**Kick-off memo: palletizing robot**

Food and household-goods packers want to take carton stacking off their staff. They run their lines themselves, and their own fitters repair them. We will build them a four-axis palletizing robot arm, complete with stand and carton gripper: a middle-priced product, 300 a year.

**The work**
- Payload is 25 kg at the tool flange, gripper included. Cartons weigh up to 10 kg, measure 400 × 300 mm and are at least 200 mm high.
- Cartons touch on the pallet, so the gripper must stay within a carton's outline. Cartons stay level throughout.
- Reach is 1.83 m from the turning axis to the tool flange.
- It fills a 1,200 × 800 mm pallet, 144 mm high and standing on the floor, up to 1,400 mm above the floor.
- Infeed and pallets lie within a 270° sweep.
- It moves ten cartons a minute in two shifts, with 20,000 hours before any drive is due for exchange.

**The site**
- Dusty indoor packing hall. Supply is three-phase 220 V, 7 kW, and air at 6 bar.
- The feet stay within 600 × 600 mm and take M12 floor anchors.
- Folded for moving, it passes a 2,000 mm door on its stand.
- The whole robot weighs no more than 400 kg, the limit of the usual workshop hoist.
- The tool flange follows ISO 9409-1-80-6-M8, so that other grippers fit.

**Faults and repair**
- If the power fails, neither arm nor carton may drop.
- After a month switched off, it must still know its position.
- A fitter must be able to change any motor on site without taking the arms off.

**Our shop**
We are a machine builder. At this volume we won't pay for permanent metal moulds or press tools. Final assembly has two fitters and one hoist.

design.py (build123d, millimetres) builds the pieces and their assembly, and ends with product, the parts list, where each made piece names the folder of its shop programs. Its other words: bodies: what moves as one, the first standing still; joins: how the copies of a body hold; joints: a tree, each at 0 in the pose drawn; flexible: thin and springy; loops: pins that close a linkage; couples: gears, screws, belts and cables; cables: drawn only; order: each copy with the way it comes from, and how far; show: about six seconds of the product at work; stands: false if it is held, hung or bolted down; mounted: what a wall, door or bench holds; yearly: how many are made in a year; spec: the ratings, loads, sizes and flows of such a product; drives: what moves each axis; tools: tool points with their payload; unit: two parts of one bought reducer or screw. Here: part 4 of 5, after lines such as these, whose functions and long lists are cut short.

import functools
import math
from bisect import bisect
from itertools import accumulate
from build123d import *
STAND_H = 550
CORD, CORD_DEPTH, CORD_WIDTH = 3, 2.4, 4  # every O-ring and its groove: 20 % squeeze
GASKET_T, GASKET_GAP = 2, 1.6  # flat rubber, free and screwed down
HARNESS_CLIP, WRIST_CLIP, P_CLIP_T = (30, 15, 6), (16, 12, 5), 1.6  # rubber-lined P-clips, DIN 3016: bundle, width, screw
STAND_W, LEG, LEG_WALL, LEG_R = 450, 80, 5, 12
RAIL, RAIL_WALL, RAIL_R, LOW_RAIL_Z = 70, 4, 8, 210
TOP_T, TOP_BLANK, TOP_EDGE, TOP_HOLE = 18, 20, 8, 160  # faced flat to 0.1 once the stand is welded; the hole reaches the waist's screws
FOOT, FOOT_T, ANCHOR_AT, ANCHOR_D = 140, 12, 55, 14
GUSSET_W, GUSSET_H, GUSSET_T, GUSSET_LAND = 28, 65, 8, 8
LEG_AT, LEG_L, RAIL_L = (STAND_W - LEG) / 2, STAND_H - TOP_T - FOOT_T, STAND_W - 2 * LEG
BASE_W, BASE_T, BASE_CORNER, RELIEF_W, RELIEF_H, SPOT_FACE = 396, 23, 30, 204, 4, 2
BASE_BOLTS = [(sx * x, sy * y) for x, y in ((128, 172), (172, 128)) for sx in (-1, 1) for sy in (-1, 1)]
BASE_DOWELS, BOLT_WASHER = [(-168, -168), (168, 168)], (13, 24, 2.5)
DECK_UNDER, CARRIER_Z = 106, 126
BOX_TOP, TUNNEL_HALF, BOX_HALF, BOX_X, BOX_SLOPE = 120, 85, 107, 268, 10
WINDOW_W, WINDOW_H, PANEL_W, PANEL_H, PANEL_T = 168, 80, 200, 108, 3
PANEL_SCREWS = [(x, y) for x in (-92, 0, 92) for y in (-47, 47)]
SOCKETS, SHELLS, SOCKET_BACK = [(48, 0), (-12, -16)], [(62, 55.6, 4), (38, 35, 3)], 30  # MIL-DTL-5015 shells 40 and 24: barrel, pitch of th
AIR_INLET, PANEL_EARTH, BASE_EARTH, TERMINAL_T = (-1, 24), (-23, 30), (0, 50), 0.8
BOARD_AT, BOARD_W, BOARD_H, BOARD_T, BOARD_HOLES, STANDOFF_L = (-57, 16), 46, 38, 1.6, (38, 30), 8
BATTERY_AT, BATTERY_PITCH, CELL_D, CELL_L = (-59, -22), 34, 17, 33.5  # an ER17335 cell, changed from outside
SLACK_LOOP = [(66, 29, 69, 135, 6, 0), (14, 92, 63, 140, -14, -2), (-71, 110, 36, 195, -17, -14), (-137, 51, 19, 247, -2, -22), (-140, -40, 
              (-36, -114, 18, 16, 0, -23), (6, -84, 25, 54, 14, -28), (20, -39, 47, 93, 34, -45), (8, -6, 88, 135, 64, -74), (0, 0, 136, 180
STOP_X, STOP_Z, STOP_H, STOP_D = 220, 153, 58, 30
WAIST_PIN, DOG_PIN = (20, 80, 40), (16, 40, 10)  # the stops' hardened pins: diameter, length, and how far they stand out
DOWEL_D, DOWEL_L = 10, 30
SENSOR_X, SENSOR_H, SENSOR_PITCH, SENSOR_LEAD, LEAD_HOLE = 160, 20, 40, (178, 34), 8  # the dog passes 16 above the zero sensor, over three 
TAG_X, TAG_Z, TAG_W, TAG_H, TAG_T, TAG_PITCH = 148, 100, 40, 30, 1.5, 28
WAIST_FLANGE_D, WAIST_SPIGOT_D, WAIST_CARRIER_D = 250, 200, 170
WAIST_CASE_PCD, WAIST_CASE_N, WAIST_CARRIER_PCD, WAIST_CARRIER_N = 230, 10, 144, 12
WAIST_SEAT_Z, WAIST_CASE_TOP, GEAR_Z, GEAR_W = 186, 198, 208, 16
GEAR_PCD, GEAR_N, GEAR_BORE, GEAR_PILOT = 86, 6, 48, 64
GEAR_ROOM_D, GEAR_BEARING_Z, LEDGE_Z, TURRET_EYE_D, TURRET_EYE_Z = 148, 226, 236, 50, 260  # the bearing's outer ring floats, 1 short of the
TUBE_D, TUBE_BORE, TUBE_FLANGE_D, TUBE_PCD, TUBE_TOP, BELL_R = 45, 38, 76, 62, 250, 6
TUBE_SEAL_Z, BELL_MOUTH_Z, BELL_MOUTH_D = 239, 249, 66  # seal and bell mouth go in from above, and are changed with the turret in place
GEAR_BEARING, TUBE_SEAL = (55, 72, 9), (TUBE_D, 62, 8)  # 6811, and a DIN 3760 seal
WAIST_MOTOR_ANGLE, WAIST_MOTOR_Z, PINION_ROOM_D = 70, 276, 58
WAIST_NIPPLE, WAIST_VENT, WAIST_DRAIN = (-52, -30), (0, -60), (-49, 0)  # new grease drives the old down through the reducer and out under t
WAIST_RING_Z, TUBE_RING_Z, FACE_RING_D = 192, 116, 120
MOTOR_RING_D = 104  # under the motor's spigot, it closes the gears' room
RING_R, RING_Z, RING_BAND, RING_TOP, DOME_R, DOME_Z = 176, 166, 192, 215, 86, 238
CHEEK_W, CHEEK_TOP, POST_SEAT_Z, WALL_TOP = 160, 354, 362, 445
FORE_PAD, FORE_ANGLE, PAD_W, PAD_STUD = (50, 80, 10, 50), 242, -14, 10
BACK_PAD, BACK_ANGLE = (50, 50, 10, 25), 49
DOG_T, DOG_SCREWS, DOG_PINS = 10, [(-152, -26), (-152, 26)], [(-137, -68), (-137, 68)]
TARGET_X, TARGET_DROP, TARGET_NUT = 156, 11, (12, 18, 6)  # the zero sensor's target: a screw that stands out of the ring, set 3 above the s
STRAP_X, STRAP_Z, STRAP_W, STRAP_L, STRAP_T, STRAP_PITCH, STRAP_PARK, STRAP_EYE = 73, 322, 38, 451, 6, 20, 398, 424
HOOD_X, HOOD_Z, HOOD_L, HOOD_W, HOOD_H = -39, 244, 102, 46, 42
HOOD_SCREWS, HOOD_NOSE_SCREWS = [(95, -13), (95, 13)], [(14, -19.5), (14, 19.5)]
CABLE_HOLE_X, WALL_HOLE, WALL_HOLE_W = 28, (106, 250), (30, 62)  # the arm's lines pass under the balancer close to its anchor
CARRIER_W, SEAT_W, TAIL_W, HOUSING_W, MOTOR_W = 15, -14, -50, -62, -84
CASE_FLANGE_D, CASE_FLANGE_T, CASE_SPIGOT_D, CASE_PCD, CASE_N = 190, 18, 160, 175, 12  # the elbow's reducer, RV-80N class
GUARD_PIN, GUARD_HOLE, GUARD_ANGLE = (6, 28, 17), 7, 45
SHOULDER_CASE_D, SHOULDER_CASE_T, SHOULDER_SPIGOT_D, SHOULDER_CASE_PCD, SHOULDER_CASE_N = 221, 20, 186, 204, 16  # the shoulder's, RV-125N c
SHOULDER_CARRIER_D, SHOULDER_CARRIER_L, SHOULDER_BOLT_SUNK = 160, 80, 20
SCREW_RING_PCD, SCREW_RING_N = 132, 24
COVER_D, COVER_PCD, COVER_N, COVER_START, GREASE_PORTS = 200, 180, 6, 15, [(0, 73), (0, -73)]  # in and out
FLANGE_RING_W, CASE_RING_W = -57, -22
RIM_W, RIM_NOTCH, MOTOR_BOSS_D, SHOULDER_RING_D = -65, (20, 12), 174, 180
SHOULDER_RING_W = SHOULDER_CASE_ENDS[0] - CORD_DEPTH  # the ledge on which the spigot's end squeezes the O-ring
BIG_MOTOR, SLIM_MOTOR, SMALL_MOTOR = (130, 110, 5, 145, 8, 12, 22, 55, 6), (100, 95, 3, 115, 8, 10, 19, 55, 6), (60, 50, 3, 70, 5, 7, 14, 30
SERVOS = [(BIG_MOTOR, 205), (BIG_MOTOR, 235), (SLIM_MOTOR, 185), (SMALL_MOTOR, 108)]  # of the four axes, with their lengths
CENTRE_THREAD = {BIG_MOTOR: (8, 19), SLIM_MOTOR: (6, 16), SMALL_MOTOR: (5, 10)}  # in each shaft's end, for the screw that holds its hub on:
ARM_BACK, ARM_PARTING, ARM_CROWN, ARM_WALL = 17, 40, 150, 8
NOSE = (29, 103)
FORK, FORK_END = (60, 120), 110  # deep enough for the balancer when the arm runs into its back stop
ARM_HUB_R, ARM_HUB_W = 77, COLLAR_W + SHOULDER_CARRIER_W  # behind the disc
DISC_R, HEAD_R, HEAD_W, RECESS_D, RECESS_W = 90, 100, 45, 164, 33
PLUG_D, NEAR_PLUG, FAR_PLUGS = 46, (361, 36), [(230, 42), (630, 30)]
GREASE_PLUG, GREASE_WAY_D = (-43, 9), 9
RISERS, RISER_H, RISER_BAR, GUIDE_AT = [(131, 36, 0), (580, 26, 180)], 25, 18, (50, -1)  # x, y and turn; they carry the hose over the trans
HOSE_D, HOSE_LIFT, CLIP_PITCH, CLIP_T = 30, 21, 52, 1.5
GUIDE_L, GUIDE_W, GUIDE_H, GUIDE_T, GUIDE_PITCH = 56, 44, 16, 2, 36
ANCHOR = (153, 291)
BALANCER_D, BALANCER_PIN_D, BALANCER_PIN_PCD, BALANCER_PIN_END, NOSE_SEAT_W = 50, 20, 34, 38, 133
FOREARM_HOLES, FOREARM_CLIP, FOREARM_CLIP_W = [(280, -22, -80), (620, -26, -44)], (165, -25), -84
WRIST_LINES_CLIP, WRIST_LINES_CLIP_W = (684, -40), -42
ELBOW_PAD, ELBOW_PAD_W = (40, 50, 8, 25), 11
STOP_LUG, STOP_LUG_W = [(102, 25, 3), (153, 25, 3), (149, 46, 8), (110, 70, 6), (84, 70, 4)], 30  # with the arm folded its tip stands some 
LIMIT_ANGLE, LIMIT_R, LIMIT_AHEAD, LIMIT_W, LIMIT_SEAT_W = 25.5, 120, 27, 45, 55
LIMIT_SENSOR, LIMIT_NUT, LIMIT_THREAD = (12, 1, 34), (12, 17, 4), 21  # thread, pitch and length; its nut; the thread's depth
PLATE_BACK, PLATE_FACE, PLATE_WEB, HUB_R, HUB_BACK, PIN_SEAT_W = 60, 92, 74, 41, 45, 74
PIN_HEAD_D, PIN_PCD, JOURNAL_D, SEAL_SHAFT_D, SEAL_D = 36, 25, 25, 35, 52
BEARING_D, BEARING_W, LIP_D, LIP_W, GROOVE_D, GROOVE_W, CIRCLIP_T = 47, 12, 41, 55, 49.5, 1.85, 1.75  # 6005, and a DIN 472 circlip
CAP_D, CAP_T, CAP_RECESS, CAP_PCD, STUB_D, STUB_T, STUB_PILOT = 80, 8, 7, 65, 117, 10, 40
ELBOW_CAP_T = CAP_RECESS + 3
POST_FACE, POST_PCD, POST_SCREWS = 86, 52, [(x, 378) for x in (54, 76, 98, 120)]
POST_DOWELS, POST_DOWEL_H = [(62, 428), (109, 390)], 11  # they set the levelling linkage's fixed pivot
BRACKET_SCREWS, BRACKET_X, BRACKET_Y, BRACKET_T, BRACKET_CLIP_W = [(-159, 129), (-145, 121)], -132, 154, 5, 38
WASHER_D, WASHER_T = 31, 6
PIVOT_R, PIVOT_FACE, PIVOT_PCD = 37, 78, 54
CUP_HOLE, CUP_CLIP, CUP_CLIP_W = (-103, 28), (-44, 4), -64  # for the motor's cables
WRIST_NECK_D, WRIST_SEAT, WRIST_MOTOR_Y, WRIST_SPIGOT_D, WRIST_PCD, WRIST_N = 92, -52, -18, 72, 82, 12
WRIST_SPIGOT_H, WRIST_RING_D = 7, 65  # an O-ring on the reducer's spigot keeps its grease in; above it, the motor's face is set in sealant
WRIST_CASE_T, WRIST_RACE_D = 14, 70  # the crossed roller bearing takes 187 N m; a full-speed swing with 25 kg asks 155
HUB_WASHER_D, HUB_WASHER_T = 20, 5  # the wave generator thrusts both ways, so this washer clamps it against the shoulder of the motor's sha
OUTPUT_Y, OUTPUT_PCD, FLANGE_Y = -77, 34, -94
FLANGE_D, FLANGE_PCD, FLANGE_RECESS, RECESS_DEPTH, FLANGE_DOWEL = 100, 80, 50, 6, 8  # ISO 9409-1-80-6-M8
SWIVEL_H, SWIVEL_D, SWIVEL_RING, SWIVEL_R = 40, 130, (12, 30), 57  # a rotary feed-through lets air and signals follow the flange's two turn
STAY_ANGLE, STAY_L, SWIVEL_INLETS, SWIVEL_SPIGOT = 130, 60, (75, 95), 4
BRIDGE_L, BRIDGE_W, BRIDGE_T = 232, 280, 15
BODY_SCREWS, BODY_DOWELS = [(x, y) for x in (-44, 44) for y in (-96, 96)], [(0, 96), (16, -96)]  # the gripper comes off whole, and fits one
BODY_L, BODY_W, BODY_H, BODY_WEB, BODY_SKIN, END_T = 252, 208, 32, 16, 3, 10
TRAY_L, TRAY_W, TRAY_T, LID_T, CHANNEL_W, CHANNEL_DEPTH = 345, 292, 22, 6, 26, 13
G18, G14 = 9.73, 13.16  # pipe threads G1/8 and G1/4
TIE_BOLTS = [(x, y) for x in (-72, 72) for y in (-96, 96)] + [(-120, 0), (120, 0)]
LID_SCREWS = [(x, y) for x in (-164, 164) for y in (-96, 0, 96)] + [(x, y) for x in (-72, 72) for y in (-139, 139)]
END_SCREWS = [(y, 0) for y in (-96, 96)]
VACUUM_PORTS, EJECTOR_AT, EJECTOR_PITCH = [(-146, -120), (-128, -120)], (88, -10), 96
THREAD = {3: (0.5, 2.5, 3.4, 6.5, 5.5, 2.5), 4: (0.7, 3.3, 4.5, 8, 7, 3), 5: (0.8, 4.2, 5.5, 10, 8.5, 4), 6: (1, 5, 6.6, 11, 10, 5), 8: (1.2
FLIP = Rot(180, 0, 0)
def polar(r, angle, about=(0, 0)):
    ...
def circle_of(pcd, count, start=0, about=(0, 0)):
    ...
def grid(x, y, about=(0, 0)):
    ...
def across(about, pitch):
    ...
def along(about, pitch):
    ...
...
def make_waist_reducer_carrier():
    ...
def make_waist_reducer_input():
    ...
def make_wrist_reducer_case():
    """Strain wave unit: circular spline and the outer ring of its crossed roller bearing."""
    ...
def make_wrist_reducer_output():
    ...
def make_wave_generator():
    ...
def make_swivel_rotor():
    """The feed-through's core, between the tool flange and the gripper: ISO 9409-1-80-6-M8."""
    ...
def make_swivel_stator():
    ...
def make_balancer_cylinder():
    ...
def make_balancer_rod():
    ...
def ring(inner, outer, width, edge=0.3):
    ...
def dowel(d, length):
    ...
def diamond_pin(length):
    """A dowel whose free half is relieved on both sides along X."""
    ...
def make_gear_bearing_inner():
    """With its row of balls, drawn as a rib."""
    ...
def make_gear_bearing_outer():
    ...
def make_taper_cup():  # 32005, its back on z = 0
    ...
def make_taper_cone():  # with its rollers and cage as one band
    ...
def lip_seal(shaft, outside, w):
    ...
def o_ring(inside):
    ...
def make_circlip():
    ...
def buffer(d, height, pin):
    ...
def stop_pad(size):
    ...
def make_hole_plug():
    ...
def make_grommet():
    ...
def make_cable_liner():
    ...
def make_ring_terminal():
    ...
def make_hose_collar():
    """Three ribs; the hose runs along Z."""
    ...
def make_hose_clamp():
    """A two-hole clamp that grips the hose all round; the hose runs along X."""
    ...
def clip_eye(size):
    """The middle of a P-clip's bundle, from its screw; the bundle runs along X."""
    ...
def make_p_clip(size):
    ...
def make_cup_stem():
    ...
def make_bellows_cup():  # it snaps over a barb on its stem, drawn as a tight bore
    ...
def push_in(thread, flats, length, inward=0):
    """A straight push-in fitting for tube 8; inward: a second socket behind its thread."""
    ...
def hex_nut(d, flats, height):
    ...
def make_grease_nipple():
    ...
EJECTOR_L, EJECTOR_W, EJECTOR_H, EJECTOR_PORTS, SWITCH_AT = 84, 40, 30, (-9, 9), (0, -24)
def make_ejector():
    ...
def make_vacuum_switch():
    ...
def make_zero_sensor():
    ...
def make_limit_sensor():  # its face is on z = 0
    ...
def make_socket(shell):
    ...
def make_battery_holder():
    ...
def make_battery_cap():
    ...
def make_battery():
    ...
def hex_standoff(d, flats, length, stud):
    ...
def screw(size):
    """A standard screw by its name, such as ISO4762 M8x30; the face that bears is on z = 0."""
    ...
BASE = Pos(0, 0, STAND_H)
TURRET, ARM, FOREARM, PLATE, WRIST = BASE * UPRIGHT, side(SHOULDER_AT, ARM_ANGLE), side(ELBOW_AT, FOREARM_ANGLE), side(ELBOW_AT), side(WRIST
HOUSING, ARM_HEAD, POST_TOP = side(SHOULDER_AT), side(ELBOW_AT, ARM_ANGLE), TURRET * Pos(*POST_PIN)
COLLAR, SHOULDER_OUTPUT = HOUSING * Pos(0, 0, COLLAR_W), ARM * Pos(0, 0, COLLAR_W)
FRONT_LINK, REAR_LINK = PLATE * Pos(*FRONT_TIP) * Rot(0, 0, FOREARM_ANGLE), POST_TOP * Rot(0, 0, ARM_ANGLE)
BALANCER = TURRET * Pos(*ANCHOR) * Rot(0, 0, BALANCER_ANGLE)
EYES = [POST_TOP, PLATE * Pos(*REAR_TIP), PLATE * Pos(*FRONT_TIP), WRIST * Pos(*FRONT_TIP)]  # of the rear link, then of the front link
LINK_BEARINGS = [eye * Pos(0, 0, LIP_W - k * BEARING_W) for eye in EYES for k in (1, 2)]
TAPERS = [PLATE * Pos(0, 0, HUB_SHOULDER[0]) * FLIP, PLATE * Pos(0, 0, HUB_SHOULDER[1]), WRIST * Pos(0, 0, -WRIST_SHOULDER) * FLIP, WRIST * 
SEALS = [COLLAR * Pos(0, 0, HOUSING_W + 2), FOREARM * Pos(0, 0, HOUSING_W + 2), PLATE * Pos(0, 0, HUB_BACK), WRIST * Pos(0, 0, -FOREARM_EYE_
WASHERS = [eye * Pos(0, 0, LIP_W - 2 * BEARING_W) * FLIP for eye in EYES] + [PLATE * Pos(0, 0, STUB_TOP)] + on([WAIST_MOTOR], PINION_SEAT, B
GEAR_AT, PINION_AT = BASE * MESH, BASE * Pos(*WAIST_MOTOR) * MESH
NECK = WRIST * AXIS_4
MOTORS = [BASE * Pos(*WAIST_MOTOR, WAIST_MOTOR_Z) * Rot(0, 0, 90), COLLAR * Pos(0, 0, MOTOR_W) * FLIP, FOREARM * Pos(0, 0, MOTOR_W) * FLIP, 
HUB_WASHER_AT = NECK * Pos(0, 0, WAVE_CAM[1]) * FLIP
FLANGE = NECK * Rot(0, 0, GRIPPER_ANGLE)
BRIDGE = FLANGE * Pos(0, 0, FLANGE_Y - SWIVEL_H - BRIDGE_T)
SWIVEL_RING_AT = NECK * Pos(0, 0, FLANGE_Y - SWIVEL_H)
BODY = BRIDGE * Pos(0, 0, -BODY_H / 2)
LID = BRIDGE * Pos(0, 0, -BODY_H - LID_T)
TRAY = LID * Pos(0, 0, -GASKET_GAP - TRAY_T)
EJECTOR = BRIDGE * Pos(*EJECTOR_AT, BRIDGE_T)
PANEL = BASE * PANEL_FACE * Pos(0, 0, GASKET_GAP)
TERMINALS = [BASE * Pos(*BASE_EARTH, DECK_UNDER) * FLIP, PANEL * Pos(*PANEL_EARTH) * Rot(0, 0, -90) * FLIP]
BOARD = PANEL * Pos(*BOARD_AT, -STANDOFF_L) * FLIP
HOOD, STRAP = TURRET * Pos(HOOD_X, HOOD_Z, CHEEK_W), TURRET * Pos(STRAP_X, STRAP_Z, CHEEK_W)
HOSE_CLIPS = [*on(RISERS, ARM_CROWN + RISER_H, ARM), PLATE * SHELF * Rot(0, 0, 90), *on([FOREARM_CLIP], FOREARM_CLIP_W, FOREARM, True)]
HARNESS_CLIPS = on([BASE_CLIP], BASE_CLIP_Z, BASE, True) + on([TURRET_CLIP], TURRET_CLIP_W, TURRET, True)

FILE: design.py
WRIST_CLIPS = [at * Rot(0, 0, 180) for at in on([WRIST_LINES_CLIP], WRIST_LINES_CLIP_W, FOREARM, True) + on([CUP_CLIP], CUP_CLIP_W, WRIST, True)]
HOLDER = PANEL * Pos(*BATTERY_AT, PANEL_T)
LINERS = [TURRET * Pos(CABLE_HOLE_X, HOOD_Z, CHEEK_W - 2), *(FOREARM * Pos(*hole) * FLIP for hole in FOREARM_HOLES),
          TURRET * Pos(*WALL_HOLE, WALL_HOLE_W[0]) * FLIP, TURRET * Pos(*WALL_HOLE, WALL_HOLE_W[1]), WRIST * CUP_HOLE_FACE]
WAIST_STOP, GASKET_SEAT = BASE * Pos(STOP_X, 0, STOP_Z), Pos(0, 0, (GASKET_GAP - GASKET_T) / 2)
CORNERS, SIDES = [Pos(x, y) for x, y in grid(2 * LEG_AT, 2 * LEG_AT)], [Rot(0, 0, 90 * k) for k in range(4)]
LEG_FEET = [at * Pos(0, 0, FOOT_T) for at in CORNERS]
HOSE_GUIDES = [*(ARM * riser * Pos(*GUIDE_AT, ARM_CROWN + RISER_H) for riser in RISER_FRAMES), LEG_FEET[2] * LEG_GUIDE]
MIDDLE = [(0, 0)]

ORANGE, GREY, BLACK, DARK, BRIGHT = "#f7941e paint", "#a9abb0 paint", "#17171a paint", "blackened steel", "zinc steel"
RED = "#b5122e plastic"

# Each set of screws: size, finish, the body that it goes with, and its places. All are set in thread lock; those of the reducers are of grade 12.9.
# The end screws take 20 N m; at the taper bearings they clamp both cones and their spacer solid. The grease plugs are taper plugs in sealant
SCREWS = {
    "Base bolt": ("ISO4017 M12x40", BRIGHT, "frame", on(BASE_BOLTS, BASE_T - SPOT_FACE + BOLT_WASHER[2], BASE)),
    "Leg guide screw": ("ISO7380 M5x10", DARK, "frame", on(along((0, 0), GUIDE_PITCH), GUIDE_T, HOSE_GUIDES[2])),
    "Waist carrier screw": ("ISO4762 M10x35", DARK, "frame", on(circle_of(WAIST_CARRIER_PCD, WAIST_CARRIER_N), DECK_UNDER, BASE, True)),
    "Tube screw": ("ISO4762 M5x16", DARK, "frame", on(circle_of(TUBE_PCD, 4, 45), DECK_UNDER - 6, BASE, True)),
    "Drain plug": ("ISO4026 M10x12", DARK, "frame", on([WAIST_DRAIN], DECK_UNDER, BASE, True)),
    "Base clip screw": ("ISO4762 M6x12", BRIGHT, "frame", on(MIDDLE, P_CLIP_T, HARNESS_CLIPS[0])),
    "Base earth screw": ("ISO4762 M5x10", BRIGHT, "frame", on(MIDDLE, TERMINAL_T, TERMINALS[0])),
    "Panel earth screw": ("ISO7380 M5x10", BRIGHT, "frame", on([PANEL_EARTH], PANEL_T, PANEL)),
    "Sensor screw": ("ISO4762 M4x12", DARK, "frame", on(across((SENSOR_X, 0), SENSOR_PITCH), BOX_TOP + 4, BASE)),
    "Tag screw": ("ISO7380 M4x8", ORANGE, "frame", on(along((0, 0), TAG_PITCH), TAG_T, BASE * TAG_FACE)),
    "Panel screw": ("ISO7380 M5x12", BRIGHT, "frame", on(PANEL_SCREWS, PANEL_T, PANEL)),
    "Socket screw": ("ISO4762 M3x6", BRIGHT, "frame", on(SOCKET_SCREWS, PANEL_T + 3, PANEL)),
    "Power socket screw": ("ISO4762 M4x6", BRIGHT, "frame", on(POWER_SCREWS, PANEL_T + 3, PANEL)),
    "Board screw": ("ISO4762 M3x6", BRIGHT, "frame", on(grid(*BOARD_HOLES), BOARD_T, BOARD)),
    "Battery screw": ("ISO4762 M3x6", BRIGHT, "frame", on(BATTERY_SCREWS, PANEL_T + 3, PANEL)),
    "Waist case screw": ("ISO4762 M10x25", DARK, "turret", on(WAIST_CASE_SCREWS, RING_Z + 11, BASE, True)),
    "Dog screw": ("ISO10642 M12x30", ORANGE, "turret", on(DOG_SCREWS, RING_Z - DOG_T, BASE, True)),
    "Waist vent plug": ("ISO4026 M6x10", DARK, "turret", on([WAIST_VENT], DOME_Z, BASE)),
    "Target screw": ("ISO4762 M12x25", BRIGHT, "turret", on([(TARGET_X, 0)], RING_Z - TARGET_DROP, BASE, True)),
    "Lashing screw": ("ISO4762 M8x10", DARK, "turret", [BASE * LASHING_SEAT]),
    "Waist motor screw": ("ISO4762 M8x25", DARK, "turret", on(circle_of(BIG_MOTOR[3], 4, 45), BIG_MOTOR[5], MOTORS[0])),
    "Shoulder case screw": ("ISO4762 M10x35", DARK, "turret", on(NOTCH_SCREWS, -SHOULDER_CASE_T, COLLAR, True)),
    "Shoulder flange screw": ("ISO4762 M10x80", DARK, "turret", on(RIM_SCREWS, RIM_W, COLLAR, True)),  # tightened to 48 N m only, as their heads bear on aluminium
    "Shoulder vent plug": ("ISO4026 M6x8", DARK, "turret", on(GREASE_PORTS[1:], MOTOR_W, COLLAR, True)),
    "Shoulder motor screw": ("ISO4762 M8x25", DARK, "turret", on(circle_of(BIG_MOTOR[3], 4, 45), BIG_MOTOR[5], MOTORS[1])),
    "Anchor pin screw": ("ISO4762 M4x12", ORANGE, "turret", on(circle_of(BALANCER_PIN_PCD, 4, 45, ANCHOR), CHEEK_W - 4, TURRET)),
    "Post screw": ("ISO4762 M8x25", ORANGE, "turret", on(POST_SCREWS, POST_FACE - 12, TURRET)),
    "Post pin screw": ("ISO4762 M4x12", ORANGE, "turret", on(circle_of(POST_PCD, 6), POST_FACE + CAP_T - 4, POST_TOP)),
    "Post end screw": ("ISO10642 M8x20", DARK, "turret", on(MIDDLE, WASHER_T, WASHERS[0])),
    "Strap screw": ("ISO4762 M6x16", DARK, "turret", on(along((0, 0), STRAP_PITCH), STRAP_T, STRAP)),
    "Transport screw": ("ISO7380 M6x12", DARK, "turret", on([(0, STRAP_PARK)], STRAP_T, STRAP)),
    "Hood screw": ("ISO4762 M5x40", BRIGHT, "turret", on(HOOD_SCREWS, HOOD_H - HOOD_EAR[1], HOOD)),
    "Hood nose screw": ("ISO4762 M3x50", DARK, "turret", on(HOOD_NOSE_SCREWS, HOOD_H, HOOD)),
    "Turret clip screw": ("ISO4762 M6x12", BRIGHT, "turret", on(MIDDLE, P_CLIP_T, HARNESS_CLIPS[1])),
    "Gear screw": ("ISO4762 M6x20", DARK, "centre gear", on(circle_of(GEAR_PCD, GEAR_N), GEAR_Z + GEAR_W - 7, GEAR_AT)),
    "Pinion screw": ("ISO10642 M8x20", DARK, "waist rotor", on(MIDDLE, WASHER_T, WASHERS[5])),
    "Shoulder input screw": ("ISO10642 M8x30", DARK, "shoulder rotor", on(MIDDLE, INPUT_GEAR[2], COLLAR)),  # 20 N m, its head in sealant
    "Elbow input screw": ("ISO10642 M6x25", DARK, "elbow rotor", on(MIDDLE, INPUT_GEAR[2], FOREARM)),  # 9 N m, its head in sealant
    "Wrist input screw": ("ISO10642 M5x16", DARK, "wrist rotor", on(MIDDLE, HUB_WASHER_T, HUB_WASHER_AT)),  # 5 N m
    "Shoulder bolt": ("ISO4762 M12x80", DARK, "lower arm", on(SHOULDER_BOLTS, TAIL_W + SHOULDER_BOLT_SUNK, SHOULDER_OUTPUT, True)),
    "Grease plug": ("ISO4026 M10x12", ORANGE, "lower arm", on([GREASE_PLUG], FORK[0], ARM)),
    "Nose pin screw": ("ISO4762 M4x12", DARK, "lower arm", on(circle_of(BALANCER_PIN_PCD, 4, 45, NOSE), NOSE_SEAT_W + CAP_T - 4, ARM)),
    "Elbow bolt": ("ISO4762 M10x45", ORANGE, "lower arm", on(BOLTS, RECESS_W + STUB_T, ARM_HEAD)),
    "Elbow ring screw": ("ISO4762 M6x30", ORANGE, "lower arm", on(circle_of(SCREW_RING_PCD, SCREW_RING_N), RECESS_W, ARM_HEAD)),
    "Stub end screw": ("ISO10642 M8x20", DARK, "lower arm", on(MIDDLE, WASHER_T, WASHERS[4])),
    "Arm clip screw": ("ISO7380 M5x35", DARK, "lower arm", [at for clip in HOSE_CLIPS[:2] for at in on(across((0, 0), CLIP_PITCH), CLIP_T, clip)]),
    "Guide screw": ("ISO7380 M5x35", DARK, "lower arm", [at for guide in HOSE_GUIDES[:2] for at in on(along((0, 0), GUIDE_PITCH), GUIDE_T, guide)]),
    "Elbow case screw": ("ISO4762 M8x35", DARK, "forearm", on(circle_of(CASE_PCD, CASE_N), SEAT_W + CASE_FLANGE_T, FOREARM)),
    "Elbow flange screw": ("ISO4762 M8x30", DARK, "forearm", on(circle_of(COVER_PCD, COVER_N, COVER_START), MOTOR_W + 9, FOREARM, True)),
    "Elbow vent plug": ("ISO4026 M6x8", DARK, "forearm", on(GREASE_PORTS[1:], MOTOR_W, FOREARM, True)),
    "Elbow motor screw": ("ISO4762 M8x20", DARK, "forearm", on(circle_of(SLIM_MOTOR[3], 4, 45), SLIM_MOTOR[5], MOTORS[2])),
    "Forearm clip screw": ("ISO7380 M5x10", BRIGHT, "forearm", on(across((0, 0), CLIP_PITCH), CLIP_T, HOSE_CLIPS[3])),
    "Line clip screw": ("ISO4762 M5x10", BRIGHT, "forearm", on(MIDDLE, P_CLIP_T, WRIST_CLIPS[0])),
    "Plate pin screw": ("ISO4762 M4x20", ORANGE, "elbow plate", [at for eye in EYES[1:3] for at in on(circle_of(PIN_PCD, 6), PLATE_FACE - 4, eye)]),
    "Rear end screw": ("ISO10642 M8x20", DARK, "elbow plate", on(MIDDLE, WASHER_T, WASHERS[1])),

    "Front end screw": ("ISO10642 M8x20", DARK, "elbow plate", on(MIDDLE, WASHER_T, WASHERS[2])),
    "Cap screw": ("ISO4762 M4x14", ORANGE, "elbow plate", on(circle_of(CAP_PCD, 6, 30), PLATE_FACE + ELBOW_CAP_T - 4, PLATE)),
    "Limit screw": ("ISO4762 M8x10", BRIGHT, "elbow plate", on([LIMIT_TARGET], LIMIT_SEAT_W, PLATE, True)),
    "Bracket screw": ("ISO4762 M5x16", BRIGHT, "elbow plate", on(BRACKET_SCREWS, BRACKET_W + BRACKET_T, PLATE)),
    "Bracket clip screw": ("ISO7380 M5x6", BRIGHT, "elbow plate", on(across((0, 0), CLIP_PITCH), CLIP_T, HOSE_CLIPS[2])),
    "Horn pin screw": ("ISO4762 M4x20", ORANGE, "wrist", on(circle_of(PIN_PCD, 6), PLATE_FACE - 4, EYES[3])),
    "Horn end screw": ("ISO10642 M8x20", DARK, "wrist", on(MIDDLE, WASHER_T, WASHERS[3])),
    "Wrist shaft screw": ("ISO4762 M4x12", ORANGE, "wrist", on(circle_of(PIVOT_PCD, 4, 45), PIVOT_FACE + CAP_T - 4, WRIST)),
    "Shaft end screw": ("ISO10642 M8x20", DARK, "wrist", on(MIDDLE, WASHER_T, WASHERS[6])),
    "Stay screw": ("ISO4762 M6x20", DARK, "wrist", on([STAY], SWIVEL_RING[0] + 6.5, SWIVEL_RING_AT, True)),
    "Wrist clip screw": ("ISO4762 M5x10", BRIGHT, "wrist", on(MIDDLE, P_CLIP_T, WRIST_CLIPS[1])),
    "Wrist motor screw": ("ISO4762 M5x16", DARK, "wrist", on(circle_of(SMALL_MOTOR[3], 4, 45), SMALL_MOTOR[5], MOTORS[3])),
    "Wrist case screw": ("ISO4762 M4x25", DARK, "wrist", on(circle_of(WRIST_PCD, WRIST_N), WRIST_SEAT - WRIST_CASE_T, NECK, True)),
    "Tool flange screw": ("ISO4762 M6x16", DARK, "flange", on(circle_of(OUTPUT_PCD, 6), FLANGE_Y + RECESS_DEPTH + 6, FLANGE, True)),
    "Gripper screw": ("ISO10642 M8x70", DARK, "flange", on(circle_of(FLANGE_PCD, 6, 30), 0, BRIDGE, True)),
    "Body screw": ("ISO4762 M8x25", BRIGHT, "flange", on(BODY_SCREWS, BRIDGE_T - 8, BRIDGE)),
    "Ejector screw": ("ISO4762 M4x12", BRIGHT, "flange", on(across((0, 0), EJECTOR_PITCH), 4, EJECTOR)),
    "Tie bolt": ("ISO4762 M6x45", BRIGHT, "flange", on(TIE_BOLTS, 0, TRAY, True)),
    "Lid screw": ("ISO10642 M4x16", BRIGHT, "flange", on(LID_SCREWS, LID_T, LID)),
    "Left end screw": ("ISO4762 M5x16", BRIGHT, "flange", on(END_SCREWS, END_T - 5.5, BODY * BODY_ENDS[0])),
    "Right end screw": ("ISO4762 M5x16", BRIGHT, "flange", on(END_SCREWS, END_T - 5.5, BODY * BODY_ENDS[1])),
}


def screws(name):
    return [at * screw(SCREWS[name][0]) for at in SCREWS[name][3]]


if __name__ == "__main__":
    foot_plate, leg, gusset, rail = make_foot_plate(), make_leg(), make_gusset(), make_rail()
    spigot_ring, face_ring, liner, terminal, tie_washer = o_ring(CASE_SPIGOT_D - 5), o_ring(FACE_RING_D), make_cable_liner(), make_ring_terminal(), ring(6.4, 12, GASKET_GAP, 0.1)
    seal = lip_seal(SEAL_SHAFT_D, SEAL_D, 7)
    link_pin, end_washer, circlip, taper_cup, taper_cone = make_link_pin(), make_end_washer(), make_circlip(), make_taper_cup(), make_taper_cone()
    inner_ring, outer_ring = ring(JOURNAL_D, 32, BEARING_W), ring(32, BEARING_D, BEARING_W)
    hose_clip, hose_guide, hole_plug, nipple = make_hose_clamp(), make_hose_guide(), make_hole_plug(), make_grease_nipple()
    harness_clip, wrist_clip, hose_riser, fork_spacer = make_p_clip(HARNESS_CLIP), make_p_clip(WRIST_CLIP), make_hose_riser(), make_spacer(FORK_SPACER)
    large_dowel, small_dowel, dog_pin, bolt_washer = dowel(DOWEL_D, DOWEL_L), dowel(FLANGE_DOWEL, 24), dowel(*DOG_PIN[:2]), ring(*BOLT_WASHER, 0.1)
    stem, cup, end_plate, standoff = make_cup_stem(), make_bellows_cup(), make_end_plate(), hex_standoff(3, 5.5, STANDOFF_L, PANEL_T)
    assembly = Compound(children=[
        *[at * foot_plate for at in CORNERS],  # Foot plate
        *[LEG_FEET[k] * leg for k in (0, 1, 3)],  # Leg
        LEG_FEET[2] * make_guide_leg(),  # Guide leg-1
        *[at * turn * Pos(LEG / 2, GUSSET_T / 2, FOOT_T) * Rot(90, 0, 0) * gusset for at in CORNERS for turn in SIDES],  # Gusset
        *[turn * Pos(-RAIL_L / 2, LEG_AT, z) * Rot(0, 90, 0) * rail for z in (LOW_RAIL_Z, STAND_H - TOP_T - RAIL / 2) for turn in SIDES],  # Rail
        Pos(0, 0, STAND_H - TOP_T) * make_top_plate(),  # Top plate-1
        BASE * Pos(*BASE_DOWELS[0], -DOWEL_L / 2) * large_dowel,  # Base dowel-1
        BASE * Pos(*BASE_DOWELS[1], -DOWEL_L / 2) * Rot(0, 0, 45) * diamond_pin(DOWEL_L),  # Diamond pin-1
        BASE * make_base(),  # Base-1
        *[at * bolt_washer for at in on(BASE_BOLTS, BASE_T - SPOT_FACE, BASE)],  # Base washer
        BASE * make_cable_tube(),  # Cable tube-1
        BASE * Pos(0, 0, TUBE_RING_Z) * o_ring(TUBE_D - 1),  # Tube O-ring-1
        *[at * liner for at in LINERS],  # Cable liner
        *[at * harness_clip for at in HARNESS_CLIPS],  # Harness clip
        *[at * wrist_clip for at in WRIST_CLIPS],  # Wrist cable clip
        WAIST_STOP * Pos(0, 0, WAIST_PIN[2] - WAIST_PIN[1]) * dowel(*WAIST_PIN[:2]),  # Waist stop pin-1
        WAIST_STOP * buffer(STOP_D, STOP_H, WAIST_PIN),  # Waist buffer-1
        *[at * terminal for at in TERMINALS],  # Earth terminal
        TERMINALS[1] * Pos(0, 0, TERMINAL_T) * hex_nut(5, 8, 4.7),  # Earth nut-1
        BASE * Pos(SENSOR_X, 0, BOX_TOP) * make_zero_sensor(),  # Zero sensor-1
        BASE * Pos(*SENSOR_LEAD, BOX_TOP) * make_grommet(),  # Grommet-1
        BASE * TAG_FACE * make_side_tag(),  # Rating plate-1
        BASE * PANEL_FACE * GASKET_SEAT * make_panel_gasket(),  # Panel gasket-1
        PANEL * make_connector_panel(),  # Connector panel-1
        PANEL * Pos(*SOCKETS[0], PANEL_T) * make_socket(SHELLS[0]),  # Power socket-1
        PANEL * Pos(*SOCKETS[1], PANEL_T) * make_socket(SHELLS[1]),  # Socket-1
        PANEL * Pos(*AIR_INLET, PANEL_T) * push_in(G14, 17, 20, 22),  # Air inlet-1
        PANEL * Pos(*AIR_INLET) * FLIP * hex_nut(G14, 17, 6),  # Bulkhead nut-1
        *[at * standoff for at in on(BOARD_POSTS, 0, PANEL, True)],  # Standoff
        BOARD * make_battery_board(),  # Battery board-1
        HOLDER * make_battery_holder(),  # Battery holder-1
        HOLDER * make_battery(),  # Battery-1
        HOLDER * make_battery_cap(),  # Battery cap-1
        BASE * make_waist_reducer_carrier(),  # Waist reducer carrier-1
        BASE * make_waist_reducer_case(),  # Waist reducer case-1
        BASE * Pos(0, 0, WAIST_RING_Z) * o_ring(WAIST_SPIGOT_D - 5),  # Waist O-ring-1
        *[at * face_ring for at in (BASE * Pos(0, 0, CARRIER_Z + CORD_DEPTH / 2), ARM * Pos(0, 0, ARM_HUB_W - CORD_DEPTH / 2))],  # Face O-ring
        GEAR_AT * make_waist_reducer_input(),  # Waist reducer input-1
        GEAR_AT * make_centre_gear(),  # Centre gear-1
        BASE * Pos(0, 0, GEAR_BEARING_Z) * make_gear_bearing_inner(),  # Gear bearing inner-1
        BASE * Pos(0, 0, GEAR_BEARING_Z) * make_gear_bearing_outer(),  # Gear bearing outer-1
        BASE * Pos(0, 0, TUBE_SEAL_Z + TUBE_SEAL[2]) * FLIP * lip_seal(*TUBE_SEAL),  # Tube seal-1
        BASE * make_bell_mouth(),  # Bell mouth-1
        PINION_AT * make_pinion(),  # Pinion-1
        MOTORS[0] * Pos(0, 0, -BIG_MOTOR[2] - CORD_DEPTH / 2) * o_ring(MOTOR_RING_D),  # Motor O-ring-1
        MOTORS[0] * servo_case(*SERVOS[0]),  # Waist motor-1
        PINION_AT * Pos(0, 0, WAIST_MOTOR_Z) * servo_rotor(*SERVOS[0]),  # Waist rotor-1
        BASE * make_turret(),  # Turret-1
        BASE * Pos(0, 0, RING_Z - DOG_T) * make_stop_dog(),  # Stop dog-1
        *[at * dog_pin for at in on(DOG_PINS, RING_Z - DOG_PIN[2], BASE)],  # Dog pin
        BASE * Pos(TARGET_X, 0, RING_Z) * FLIP * hex_nut(*TARGET_NUT),  # Target nut-1
        TURRET * make_post(),  # Post-1
        *[at * large_dowel for at in on(POST_DOWELS, PLATE_BACK + POST_DOWEL_H - DOWEL_L, TURRET)],  # Post dowel
        POST_TOP * make_post_pin(),  # Post pin-1
        STRAP * make_transport_strap(),  # Transport strap-1
        HOOD * make_hose_hood(),  # Hose hood-1
        HOOD * Pos(HOOD_GAP[0] + 0.2, 0, HOSE_LIFT) * Rot(0, 90, 0) * make_hose_collar(),  # Hose collar-1
        COLLAR * make_shoulder_reducer_case(),  # Shoulder reducer case-1
        SHOULDER_OUTPUT * reducer_carrier(True),  # Shoulder reducer carrier-1
        COLLAR * make_reducer_input(BIG_MOTOR),  # Shoulder reducer input-1
        MOTORS[1] * servo_case(*SERVOS[1]),  # Shoulder motor-1
        MOTORS[1] * servo_rotor(*SERVOS[1]),  # Shoulder rotor-1
        ARM * make_lower_arm(),  # Lower arm-1
        ARM * Pos(*SHOULDER_DOWEL, ARM_HUB_W - DOWEL_L / 2) * large_dowel,  # Shoulder dowel-1
        BALANCER * make_balancer_cylinder(),  # Balancer cylinder-1
        BALANCER * make_balancer_rod(),  # Balancer rod-1
        TURRET * Pos(*ANCHOR) * make_anchor_pin(),  # Anchor pin-1
        ARM * Pos(*NOSE) * make_nose_pin(),  # Nose pin-1
        *[at * fork_spacer for at in (TURRET * Pos(*ANCHOR), ARM * Pos(*NOSE))],  # Fork spacer
        *[at * hole_plug for at in on([NOSE, NEAR_PLUG], ARM_CROWN, ARM) + on(FAR_PLUGS, ARM_BACK, ARM, True)],  # Hole plug
        *[ARM * at * Pos(0, 0, ARM_CROWN) * hose_riser for at in RISER_FRAMES],  # Hose riser
        *[at * hose_guide for at in HOSE_GUIDES],  # Hose guide
        *[at * hose_clip for at in HOSE_CLIPS[:3]],  # Hose clip
        HOSE_CLIPS[3] * hose_clip,  # Hose clamp-1
        BASE * BACK_PAD_SEAT * stop_pad(BACK_PAD),  # Shoulder pad-1
        ARM * FORE_PAD_SEAT * stop_pad(FORE_PAD),  # Forward pad-1
        *[at * stop_pad(ELBOW_PAD) for at in (FOREARM * ELBOW_PAD_SEAT, ARM * FOLD_PAD_SEAT)],  # Elbow pad
        FOREARM * Pos(*LIMIT_AT, LIMIT_W) * make_limit_sensor(),  # Limit sensor-1
        FOREARM * Pos(*LIMIT_AT, STOP_LUG_W) * hex_nut(*LIMIT_NUT),  # Sensor nut-1
        FOREARM * make_elbow_reducer_case(),  # Elbow reducer case-1
        FOREARM * Pos(*GUARD_AT, SEAT_W + GUARD_PIN[2] - GUARD_PIN[1]) * dowel(*GUARD_PIN[:2]),  # Guard pin-1
        ARM_HEAD * reducer_carrier(False),  # Elbow reducer carrier-1
        FOREARM * make_reducer_input(SLIM_MOTOR),  # Elbow reducer input-1
        MOTORS[2] * servo_case(*SERVOS[2]),  # Elbow motor-1
        MOTORS[2] * servo_rotor(*SERVOS[2]),  # Elbow rotor-1
        COLLAR * make_shoulder_flange(),  # Shoulder flange-1
        COLLAR * Pos(0, 0, SHOULDER_RING_W + CORD_DEPTH / 2) * o_ring(SHOULDER_RING_D),  # Shoulder O-ring-1
        FOREARM * make_motor_flange(SLIM_MOTOR),  # Elbow flange-1
        *[FOREARM * Pos(0, 0, w) * spigot_ring for w in (FLANGE_RING_W, CASE_RING_W)],  # O-ring
        *[at * nipple for frame in (COLLAR, FOREARM) for at in on(GREASE_PORTS[:1], MOTOR_W, frame, True)],  # Flange nipple
        BASE * Pos(*WAIST_NIPPLE, DOME_Z) * nipple,  # Waist nipple-1
        *[at * seal for at in SEALS],  # Shaft seal
        FOREARM * make_forearm(),  # Forearm-1
        ARM_HEAD * make_elbow_stub(),  # Elbow stub-1
        PLATE * make_elbow_plate(),  # Elbow plate-1
        PLATE * make_elbow_cap(),  # Elbow cap-1
        PLATE * make_hose_bracket(),  # Hose bracket-1
        *[at * taper_cup for at in TAPERS],  # Taper cup
        *[at * taper_cone for at in TAPERS],  # Taper cone
        PLATE * make_spacer(ELBOW_CONE_SPACER),  # Elbow cone spacer-1
        WRIST * make_spacer(WRIST_CONE_SPACER),  # Wrist cone spacer-1
        REAR_LINK * make_rear_link(),  # Rear link-1
        FRONT_LINK * make_front_link(),  # Front link-1
        *[at * link_pin for at in EYES[1:]],  # Link pin
        *[at * inner_ring for at in LINK_BEARINGS],  # Link bearing inner
        *[at * outer_ring for at in LINK_BEARINGS],  # Link bearing outer
        *[at * FLIP * circlip for at in LINK_BEARINGS[1::2] + TAPERS],  # Circlip
        *[at * end_washer for at in WASHERS],  # End washer
        WRIST * make_wrist_housing(),  # Wrist housing-1
        WRIST * make_wrist_shaft(),  # Wrist shaft-1
        WRIST * make_spacer(WRIST_SPACER),  # Wrist spacer-1
        MOTORS[3] * servo_case(*SERVOS[3]),  # Wrist motor-1
        MOTORS[3] * servo_rotor(*SERVOS[3]),  # Wrist rotor-1
        NECK * Pos(0, 0, WRIST_SEAT + WRIST_SPIGOT_H + CORD_DEPTH / 2) * o_ring(WRIST_RING_D),  # Wrist O-ring-1
        NECK * make_wrist_reducer_case(),  # Circular spline-1
        FLANGE * make_wrist_reducer_output(),  # Flexspline-1
        NECK * Rot(0, 0, 90) * make_wave_generator(),  # Wave generator-1
        HUB_WASHER_AT * make_hub_washer(),  # Hub washer-1
        FLANGE * make_tool_flange(),  # Tool flange-1
        *[at * Pos(FLANGE_PCD / 2, 0, z) * small_dowel for at, z in ((FLANGE, FLANGE_Y - 10), (BRIDGE, BRIDGE_T - 10))],  # Flange dowel
        BRIDGE * Pos(0, 0, BRIDGE_T) * make_swivel_rotor(),  # Swivel rotor-1
        SWIVEL_RING_AT * make_swivel_stator(),  # Swivel stator-1
        NECK * Pos(*STAY, STAY_Y) * Rot(0, 0, STAY_ANGLE + 30) * FLIP * hex_standoff(6, 10, STAY_L, 10),  # Swivel stay-1
        BRIDGE * make_bridge_plate(),  # Bridge plate-1
        EJECTOR * make_ejector(),  # Ejector-1
        EJECTOR * make_vacuum_switch(),  # Vacuum switch-1
        BODY * make_gripper_body(),  # Gripper body-1
        *[at * small_dowel for at in on(BODY_DOWELS, -14, BRIDGE)],  # Gripper dowel
        *[BODY * at * end_plate for at in BODY_ENDS],  # End plate
        LID * make_tray_lid(),  # Tray lid-1
        *[at * push_in(G18, 14, 20) for at in on(VACUUM_PORTS, LID_T, LID)],  # Vacuum fitting
        TRAY * Pos(0, 0, TRAY_T) * GASKET_SEAT * make_tray_gasket(),  # Tray gasket-1
        *[at * tie_washer for at in on(TIE_BOLTS, TRAY_T, TRAY)],  # Tie washer
        TRAY * make_cup_tray(),  # Cup tray-1
        *[at * stem for at in on(CUPS, 0, TRAY)],  # Cup stem
        *[at * cup for at in on(CUPS, 0, TRAY)],  # Bellows cup
        *screws("Base bolt"),  # Base bolt
        *screws("Leg guide screw"),  # Leg guide screw
        *screws("Waist carrier screw"),  # Waist carrier screw
        *screws("Tube screw"),  # Tube screw
        *screws("Drain plug"),  # Drain plug
        *screws("Base clip screw"),  # Base clip screw
        *screws("Base earth screw"),  # Base earth screw
        *screws("Panel earth screw"),  # Panel earth screw
        *screws("Sensor screw"),  # Sensor screw
        *screws("Tag screw"),  # Tag screw
        *screws("Panel screw"),  # Panel screw
        *screws("Socket screw"),  # Socket screw
        *screws("Power socket screw"),  # Power socket screw
        *screws("Board screw"),  # Board screw
        *screws("Battery screw"),  # Battery screw
        *screws("Waist case screw"),  # Waist case screw
        *screws("Dog screw"),  # Dog screw
        *screws("Waist vent plug"),  # Waist vent plug
        *screws("Target screw"),  # Target screw
        *screws("Lashing screw"),  # Lashing screw
        *screws("Waist motor screw"),  # Waist motor screw
        *screws("Shoulder case screw"),  # Shoulder case screw
        *screws("Shoulder flange screw"),  # Shoulder flange screw
        *screws("Shoulder vent plug"),  # Shoulder vent plug
        *screws("Shoulder motor screw"),  # Shoulder motor screw
        *screws("Anchor pin screw"),  # Anchor pin screw
        *screws("Post screw"),  # Post screw
        *screws("Post pin screw"),  # Post pin screw
        *screws("Post end screw"),  # Post end screw
        *screws("Strap screw"),  # Strap screw
        *screws("Transport screw"),  # Transport screw
        *screws("Hood screw"),  # Hood screw
        *screws("Hood nose screw"),  # Hood nose screw
        *screws("Turret clip screw"),  # Turret clip screw
        *screws("Gear screw"),  # Gear screw
        *screws("Pinion screw"),  # Pinion screw
        *screws("Shoulder input screw"),  # Shoulder input screw
        *screws("Elbow input screw"),  # Elbow input screw
        *screws("Wrist input screw"),  # Wrist input screw
        *screws("Shoulder bolt"),  # Shoulder bolt
        *screws("Grease plug"),  # Grease plug
        *screws("Nose pin screw"),  # Nose pin screw
        *screws("Elbow bolt"),  # Elbow bolt
        *screws("Elbow ring screw"),  # Elbow ring screw
        *screws("Stub end screw"),  # Stub end screw
        *screws("Arm clip screw"),  # Arm clip screw
        *screws("Guide screw"),  # Guide screw
        *screws("Elbow case screw"),  # Elbow case screw
        *screws("Elbow flange screw"),  # Elbow flange screw
        *screws("Elbow vent plug"),  # Elbow vent plug
        *screws("Elbow motor screw"),  # Elbow motor screw
        *screws("Forearm clip screw"),  # Forearm clip screw
        *screws("Line clip screw"),  # Line clip screw
        *screws("Plate pin screw"),  # Plate pin screw
        *screws("Rear end screw"),  # Rear end screw
        *screws("Front end screw"),  # Front end screw
        *screws("Cap screw"),  # Cap screw
        *screws("Limit screw"),  # Limit screw
        *screws("Bracket screw"),  # Bracket screw
        *screws("Bracket clip screw"),  # Bracket clip screw
        *screws("Horn pin screw"),  # Horn pin screw
        *screws("Horn end screw"),  # Horn end screw
        *screws("Wrist shaft screw"),  # Wrist shaft screw
        *screws("Shaft end screw"),  # Shaft end screw
        *screws("Stay screw"),  # Stay screw
        *screws("Wrist clip screw"),  # Wrist clip screw
        *screws("Wrist motor screw"),  # Wrist motor screw
        *screws("Wrist case screw"),  # Wrist case screw

        *screws("Tool flange screw"),  # Tool flange screw
        *screws("Gripper screw"),  # Gripper screw
        *screws("Body screw"),  # Body screw
        *screws("Ejector screw"),  # Ejector screw
        *screws("Tie bolt"),  # Tie bolt
        *screws("Lid screw"),  # Lid screw
        *screws("Left end screw"),  # Left end screw
        *screws("Right end screw"),  # Right end screw
    ])


# ---------------------------------------------------------------- product

ABOVE, BELOW, NEAR, FAR = [0, 0, 1], [0, 0, -1], [0, -1, 0], [0, 1, 0]


def copies(name, *numbers):
    return [f"{name}-{k}" for k in numbers or [1]]


def every(name, count=None):
    return copies(name, *range(1, 1 + (count or len(SCREWS[name][3]))))


def one(*names):
    return [f"{name}-1" for name in names]


def spot(frame, *at):
    return [round(v, 2) for v in (frame * Pos(*at)).position]


def heading(frame, *way):
    return [round(v, 4) for v in ((frame * Pos(*way)).position - frame.position).normalized()]


def made(name, material, finish):
    return {name: {"folder": name.lower().replace(" ", "_"), "material": material, "finish": finish}}


def unit(bought, material, **parts):
    """The parts of one bought unit: grams, finish and threads of each."""
    return {name.replace("_", " "): {"bought": bought, "material": material, "grams": grams, "finish": finish, "threads": sum(threads, [])} for name, (grams, finish, *threads) in parts.items()}


def threads(points, d, z0, z1, male=False, pitch=None):
    return [{"male": male, "d": d, "pitch": pitch or THREAD[d][0], "from": [x, y, z0], "to": [x, y, z1]} for x, y in points]


def put(names, way, travel):
    return {"put": names, "from": way, "travel": travel}


def fasten(*sets):
    return [put(every(name), heading(SCREWS[name][3][0], 0, 0, 1), int(SCREWS[name][0].split("x")[1]) + 2) for name in sets]


def bench(name, way, travel, *steps):
    """Builds a group aside, and puts it on."""
    flat = [step for entry in steps for step in (entry if isinstance(entry, list) else [entry])]
    return [{"group": name, "steps": flat}, put(["@" + name], way, travel)]


def hinge(name, base, moves, frame, z, axis, **words):
    return {"name": name, "type": "hinge", "on": base, "moves": moves, "at": spot(frame, 0, 0, z), "axis": axis, **words}


def reducer(joint):
    return one(f"{joint} reducer case", f"{joint} reducer carrier")


def reducer_steps(joint, way, travel, *steps):
    return bench(f"{joint.lower()} reducer", way, travel, {"put": reducer(joint)}, *steps) + fasten(f"{joint} case screw")


def link_steps(name, eyes):
    steps = [{"put": one(name)}]
    for row in (1, 0):
        rings = [2 * eye - row for eye in eyes]
        steps.append(put(copies("Link bearing outer", *rings) + copies("Link bearing inner", *rings), FAR, 32))
    return steps + [put(copies("Circlip", *eyes), FAR, 10)]


def taper(k, way):
    return [put(copies("Circlip", 4 + k), way, 30), put(copies("Taper cup", k) + copies("Taper cone", k), way, 30)]


def motor_steps(joint, k, cord, travel):
    flange = bench(f"{joint.lower()} motor flange", FAR, 40, {"put": one(f"{joint} flange")}, put(copies("Shaft seal", k), NEAR, travel), put(one(cord), NEAR, travel), put(copies("Flange nipple", k), FAR, 8), fasten(f"{joint} vent plug"))
    motor = bench(f"{joint.lower()} motor", FAR, 75, {"put": one(f"{joint} motor", f"{joint} rotor")}, put(one(f"{joint} reducer input"), NEAR, 50), fasten(f"{joint} input screw"))
    return flange + fasten(f"{joint} flange screw") + motor + fasten(f"{joint} motor screw")


def via(body, frame, at, way):
    return [body, spot(frame, *at), heading(frame, *way)]


def plug_of(body, k, which):
    """The end of a cable at motor k: its power plug (0) or its encoder plug (1)."""
    (size, *_), length = SERVOS[k]
    return via(body, MOTORS[k], (size / 2 + 0.8 * (size / 6 + 2), 0, plug_heights(length)[which]), (-1, 0, 0))


def from_panel(at, x, y):
    """From the back of a socket to the base's clip, round the slack loop, up the tube and into the turret's clip; x and y place a line in the bundle.
    The lines are free for over 1 m between the two clips, so the waist twists them by 150 degrees a metre; they are torsion cables for 180, and run in grease."""
    base_clip, turret_clip = (clip * clip_eye(HARNESS_CLIP) for clip in HARNESS_CLIPS)
    loop = [via("frame", BASE * Pos(*place) * Rot(0, 0, turn) * Rot(0, -climb, 0) * Rot(roll, 0, 0), (0, -x, -y), (1, 0, 0)) for *place, turn, climb, roll in SLACK_LOOP]
    return [via("frame", PANEL, (*at, 3 - SOCKET_BACK if at != AIR_INLET else -19), (0, 0, -1)), via("frame", base_clip, (0, -x, y), (-1, 0, 0)), *loop,
            via("turret", BASE, (x, y, TUBE_TOP + 6), (0, 0, 1)), via("turret", BASE, (22 + 0.7 * x, y - 7, TUBE_TOP + 62 - 0.7 * x), (1, -0.25, 1)), via("turret", turret_clip, (0, x, y), (1, 0, 0))]


def round_waist_motor(at, x, y):
    """From the panel to the turret's far side."""
    return from_panel(at, x, y) + [via("turret", BASE, (126 - y, along_y, z - x), (0, 1, 0)) for along_y, z in ((40, 333), (130, 324))]


def contact(k, x, y):
    return SOCKETS[k][0] + x, SOCKETS[k][1] + y


def hose(u=0.0, v=0.0):
    """The hose's way, or that of a line in it, u to the left of its middle and v above."""
    lift = ARM_CROWN + RISER_H + HOSE_LIFT
    stations = [("turret", HOOD, (HOOD_GAP[1] - 4, 0, HOSE_LIFT), (-1, 0, 0)), ("turret", HOOD, (0, -1, HOSE_LIFT), (-1, -0.05, 0)), ("turret", TURRET, (-138, 235, lift - 10), (-1, 0.25, 0.05)), ("lower arm", ARM, (4, 42, lift), (1, 0.1, 0)),
                ("lower arm", HOSE_CLIPS[0], (0, 0, HOSE_LIFT), (1, 0, 0)), ("lower arm", HOSE_CLIPS[1], (0, 0, HOSE_LIFT), (1, 0, 0)), ("lower arm", ARM, (648, 39, lift + 14), (1, 0.55, 0.55)),
                ("elbow plate", PLATE, (-98, -4, 257), (0.1, 1, 0.2)), ("elbow plate", HOSE_CLIPS[2], (0, 0, HOSE_LIFT), (1, 0, 0)), ("elbow plate", PLATE, (-80, 115, -200), (-0.1, -1, -0.4)),
                ("forearm", HOSE_CLIPS[3], (0, 0, HOSE_LIFT), (1, 0, 0)), ("forearm", HOSE_CLIPS[3], (25, 0, HOSE_LIFT), (1, 0, 0))]
    return [via(body, frame * Pos(*at), tuple(Vector(0, 0, 1).cross(Vector(*way)).normalized() * u + Vector(0, 0, v)), way) for body, frame, at, way in stations]


def to_forearm(at, x, y, u, v):
    """From the panel through the turret's inner wall, under the balancer's anchor end, through the near cheek and along the hose."""
    hole_x, hole_z = WALL_HOLE
    stations = [((hole_x + 16 + v, hole_z + 41, 9 - u), (0.2, -1, 0)), ((hole_x + 6 + v, hole_z - u, WALL_HOLE_W[0]), (-0.45, -0.6, 1)), ((hole_x - 3 + v, hole_z - 4 - u, WALL_HOLE_W[1]), (-0.4, 0.3, 1)),
                ((CABLE_HOLE_X + 7 + 0.7 * v, HOOD_Z - u, CHEEK_W - 16), (0, 0, 1))]
    return from_panel(at, x, y) + [via("turret", TURRET, *station) for station in stations] + [via("turret", HOOD, (HOOD_GAP[0] + 5, -u, HOSE_LIFT + v), (-1, 0, 0))] + hose(u, v)[1:]


def to_wrist(u, v):
    """In and out at the forearm's two holes, and round the wrist's pivot in a slack bow between two clips."""
    (x0, y0, w0), (x1, y1, w1) = FOREARM_HOLES
    forearm_clip, cup_clip = (clip * clip_eye(WRIST_CLIP) for clip in WRIST_CLIPS)
    return [via("forearm", FOREARM, (x0 - v, y0 + u, w0 + 5), (0.6, 0, 1)), via("forearm", FOREARM, ((x0 + x1) / 2, y0 - 5 + u, -22 + v), (1, 0, 0)), via("forearm", FOREARM, (x1 - 8 - v, y1 + u, w1 + 7 + v), (1, 0.2, -1.7)),
            via("forearm", forearm_clip, (0, u, -v), (-1, 0, 0)), via("wrist", WRIST, (15, 57 - u, -135 + v), (-0.6, -0.7, 0)), via("wrist", cup_clip, (0, -u, -v), (1, 0, 0))]


def to_wrist_motor(which):
    """Through the lined hole in the cup's far wall, and from below into the motor's plug."""
    return [via("wrist", WRIST * CUP_HOLE_FACE, (0, 4 - 9 * which, -5), (-0.8, -0.3, -1)), via("wrist", MOTORS[3], (SMALL_MOTOR[0] / 2 + 6 + 2 * which, -4 * which, plug_heights(SERVOS[3][1])[which] - 3), (0, 0.5 * which, 1))]


def to_swivel(k):
    """Down the wrist's far side into the swivel's ring."""
    inlet = polar(SWIVEL_R, SWIVEL_INLETS[k])
    return [via("wrist", NECK, (inlet[0] + 24, 80, -24), (-0.5, -0.1, -1)), via("wrist", SWIVEL_RING_AT, (*inlet, SWIVEL_RING[1] + 24), (0, 0, -1)), via("wrist", SWIVEL_RING_AT, (*inlet, SWIVEL_RING[1]), (0, 0, -1))]


def to_limit_sensor():
    """Back from the hose's end, along the forearm's far side and into the lug."""
    stations = [((222, -62, -108), (0, -1, 0.1)), ((170, -100, -96), (-1, -0.2, 0.1)), ((LIMIT_AT[0] + 34, LIMIT_AT[1] - 4, -74), (-1, 0, 0.1)), ((*LIMIT_AT, -40), (0, 0, 1)), ((*LIMIT_AT, LIMIT_W - LIMIT_SENSOR[2]), (0, 0, 1))]
    return [via("forearm", FOREARM, *station) for station in stations]


def to_ejector(angle, x, z):
    """From the swivel's core, under its ring, to the ejector's back."""
    out, low = polar(1, angle), BRIDGE_T + SWIVEL_RING[0] / 2
    return [via("flange", BRIDGE, (*polar(r, angle), low), (*out, 0)) for r in (FLANGE_D / 2, SWIVEL_D / 2)] + [via("flange", BRIDGE, (52 + x, 8 + angle, low + z / 3), (1, 0, 0.1)), via("flange", EJECTOR, (x, EJECTOR_L / 2 + 10 * (x in EJECTOR_PORTS), z), (0, -1, 0))]


def cable(d, finish, through):
    return {"d": d, "finish": finish, "through": through}


SERVO = "AC servo motor, {} flange, 220 V {} kW {} N m, run to 3000 rpm, with shaft seal, 24 V brake of {} N m and absolute encoder"
REDUCER = "compact cycloidal reducer, {} class, flange {}, ratio {}, {} N m rated, {} N m at start and stop"
STOP_PIN = "hardened dowel pin {} m6 x {}, steel, ISO 8734"
STOP_PAD = f"polyurethane rubber buffer {{}} x {{}}, 90 Shore A, with steel stud M{{}} x {PAD_STUD}"
FORE_STUD, BACK_STUD, ELBOW_STUD = (threads(MIDDLE, size[2], 0, -PAD_STUD, True) for size in (FORE_PAD, BACK_PAD, ELBOW_PAD))
P_CLIP = "rubber-lined P-clip (cable clamp) {} x {}, M{}, DIN 3016"
ROTOR_THREAD = {motor: threads(MIDDLE, d, -motor[7], depth - motor[7]) for motor, (d, depth) in CENTRE_THREAD.items()}
SLIPPERY = "acetal (POM)"
# The foundry delivers the A356 castings solution-treated and aged to T6
IRON, CAST, SHAFT, STEEL, LIGHT, GEAR_STEEL = "ductile iron", "aluminium A356", "alloy steel 42CrMo4", "mild steel S235", "aluminium 6061-T6", "case-hardening steel 16MnCr5"
MADE = [(STEEL, GREY, ["Foot plate", "Leg", "Guide leg", "Gusset", "Rail", "Top plate"]), (IRON, ORANGE, ["Base", "Turret", "Lower arm"]),
        (CAST, ORANGE, ["Post", "Forearm", "Elbow plate", "Rear link", "Front link", "Wrist housing"]),
        (SHAFT, ORANGE, ["Post pin", "Anchor pin", "Elbow stub", "Wrist shaft"]), (SHAFT, DARK, ["Nose pin", "Link pin"]), (GEAR_STEEL, "steel", ["Pinion", "Centre gear"]),
        ("steel C45", DARK, ["Tool flange", "End washer", "Hub washer", "Wrist spacer", "Fork spacer", "Cable tube"]), ("steel C45", "steel", ["Elbow cone spacer", "Wrist cone spacer"]), (LIGHT, ORANGE, ["Shoulder flange", "Elbow flange", "Elbow cap"]),
        (STEEL, ORANGE, ["Stop dog", "Rating plate", "Connector panel"]), (STEEL, BLACK, ["Transport strap", "Hose guide", "Hose bracket"]),
        (LIGHT, "aluminium", ["Bridge plate", "Tray lid", "Cup tray"]), ("aluminium 6063-T6", "aluminium", ["Gripper body"]), (LIGHT, BLACK, ["Hose hood", "Hose riser"]), (LIGHT, "#b5122e paint", ["End plate"]),
        ("rubber NBR", "black rubber", ["Panel gasket", "Tray gasket"]), ("FR4", "green plastic", ["Battery board"]), (SLIPPERY, "black plastic", ["Bell mouth"])]
BODIES = {
    "frame": one("Base") + copies("Hose guide", 3),
    "turret": one("Turret", "Stop dog", "Post", "Post pin", "Transport strap", "Hose hood", "Anchor pin", "Waist reducer case", "Gear bearing outer", "Tube seal", "Waist motor", "Waist nipple", "Shoulder reducer case",
                  "Shoulder motor", "Shoulder flange", "Shoulder O-ring", "Flange nipple", "Shaft seal", "End washer") + one("Waist O-ring", "Motor O-ring", "Hose collar") + copies("Cable liner", 1, 4, 5)
    + one("Shoulder pad", "Bell mouth", "Target nut") + every("Dog pin", 2) + every("Post dowel", 2) + one("Fork spacer") + copies("Harness clip", 2) + every("Link bearing inner", 2),
    "centre gear": one("Centre gear", "Waist reducer input", "Gear bearing inner"),
    "waist rotor": one("Waist rotor", "Pinion") + copies("End washer", 6),
    "shoulder rotor": one("Shoulder rotor", "Shoulder reducer input"),
    "lower arm": one("Lower arm", "Shoulder reducer carrier", "Elbow reducer carrier", "Elbow stub", "Nose pin") + every("Hole plug", 4) + every("Hose guide", 2) + every("Hose clip", 2) + every("Taper cone", 2)
    + one("Forward pad", "Shoulder dowel", "Elbow cone spacer") + copies("Elbow pad", 2) + every("Hose riser", 2) + copies("Fork spacer", 2) + copies("End washer", 5) + copies("Face O-ring", 2),
    "balancer": one("Balancer cylinder"),
    "balancer rod": one("Balancer rod"),
    "forearm": one("Forearm", "Guard pin", "Elbow reducer case", "Elbow motor", "Elbow flange") + copies("Flange nipple", 2) + copies("Shaft seal", 2, 4, 5) + copies("Taper cup", 3, 4)
    + copies("Circlip", 7, 8) + one("Hose clamp", "Wrist cable clip", "Elbow pad", "Limit sensor", "Sensor nut") + every("O-ring", 2) + copies("Cable liner", 2, 3),
    "elbow rotor": one("Elbow rotor", "Elbow reducer input"),
    "elbow plate": one("Elbow plate", "Elbow cap", "Hose bracket") + every("Taper cup", 2) + copies("Circlip", 5, 6) + every("Link pin", 2) + copies("Shaft seal", 3) + copies("Hose clip", 3) + copies("Link bearing inner", 3, 4, 5, 6) + copies("End washer", 2, 3),
    "rear link": one("Rear link") + every("Link bearing outer", 4) + every("Circlip", 2),
    "front link": one("Front link") + copies("Link bearing outer", 5, 6, 7, 8) + copies("Circlip", 3, 4),
    "wrist": one("Wrist housing", "Wrist shaft", "Wrist spacer", "Wrist motor", "Circular spline", "Swivel stator", "Swivel stay", "Wrist cone spacer", "Wrist O-ring") + copies("Taper cone", 3, 4)
    + copies("Wrist cable clip", 2) + copies("Cable liner", 6) + copies("Link pin", 3) + copies("Link bearing inner", 7, 8) + copies("End washer", 4, 7),
    "wrist rotor": one("Wrist rotor", "Wave generator", "Hub washer"),
    "flange": one("Tool flange", "Flexspline", "Swivel rotor", "Bridge plate", "Ejector", "Vacuum switch", "Gripper body", "Tray lid", "Tray gasket", "Cup tray") + every("End plate", 2) + every("Vacuum fitting", 2)
    + every("Flange dowel", 2) + every("Gripper dowel", 2) + every("Tie washer", len(TIE_BOLTS)) + every("Cup stem", len(CUPS)) + every("Bellows cup", len(CUPS)),
}
LEGS = copies("Leg", 1, 2) + one("Guide leg") + copies("Leg", 3)
LINK_W, OUTWARD = LIP_W - BEARING_W, heading(PANEL, 0, 0, 1)
INWARD = [-v for v in OUTWARD]
ORDER = [
    {"put": every("Foot plate", 4)}, put(LEGS, ABOVE, 20), put(every("Gusset", 16), ABOVE, LEG_L), put(copies("Rail", 1, 2, 3, 4), ABOVE, 400), put(copies("Rail", 5, 6, 7, 8), ABOVE, 80),
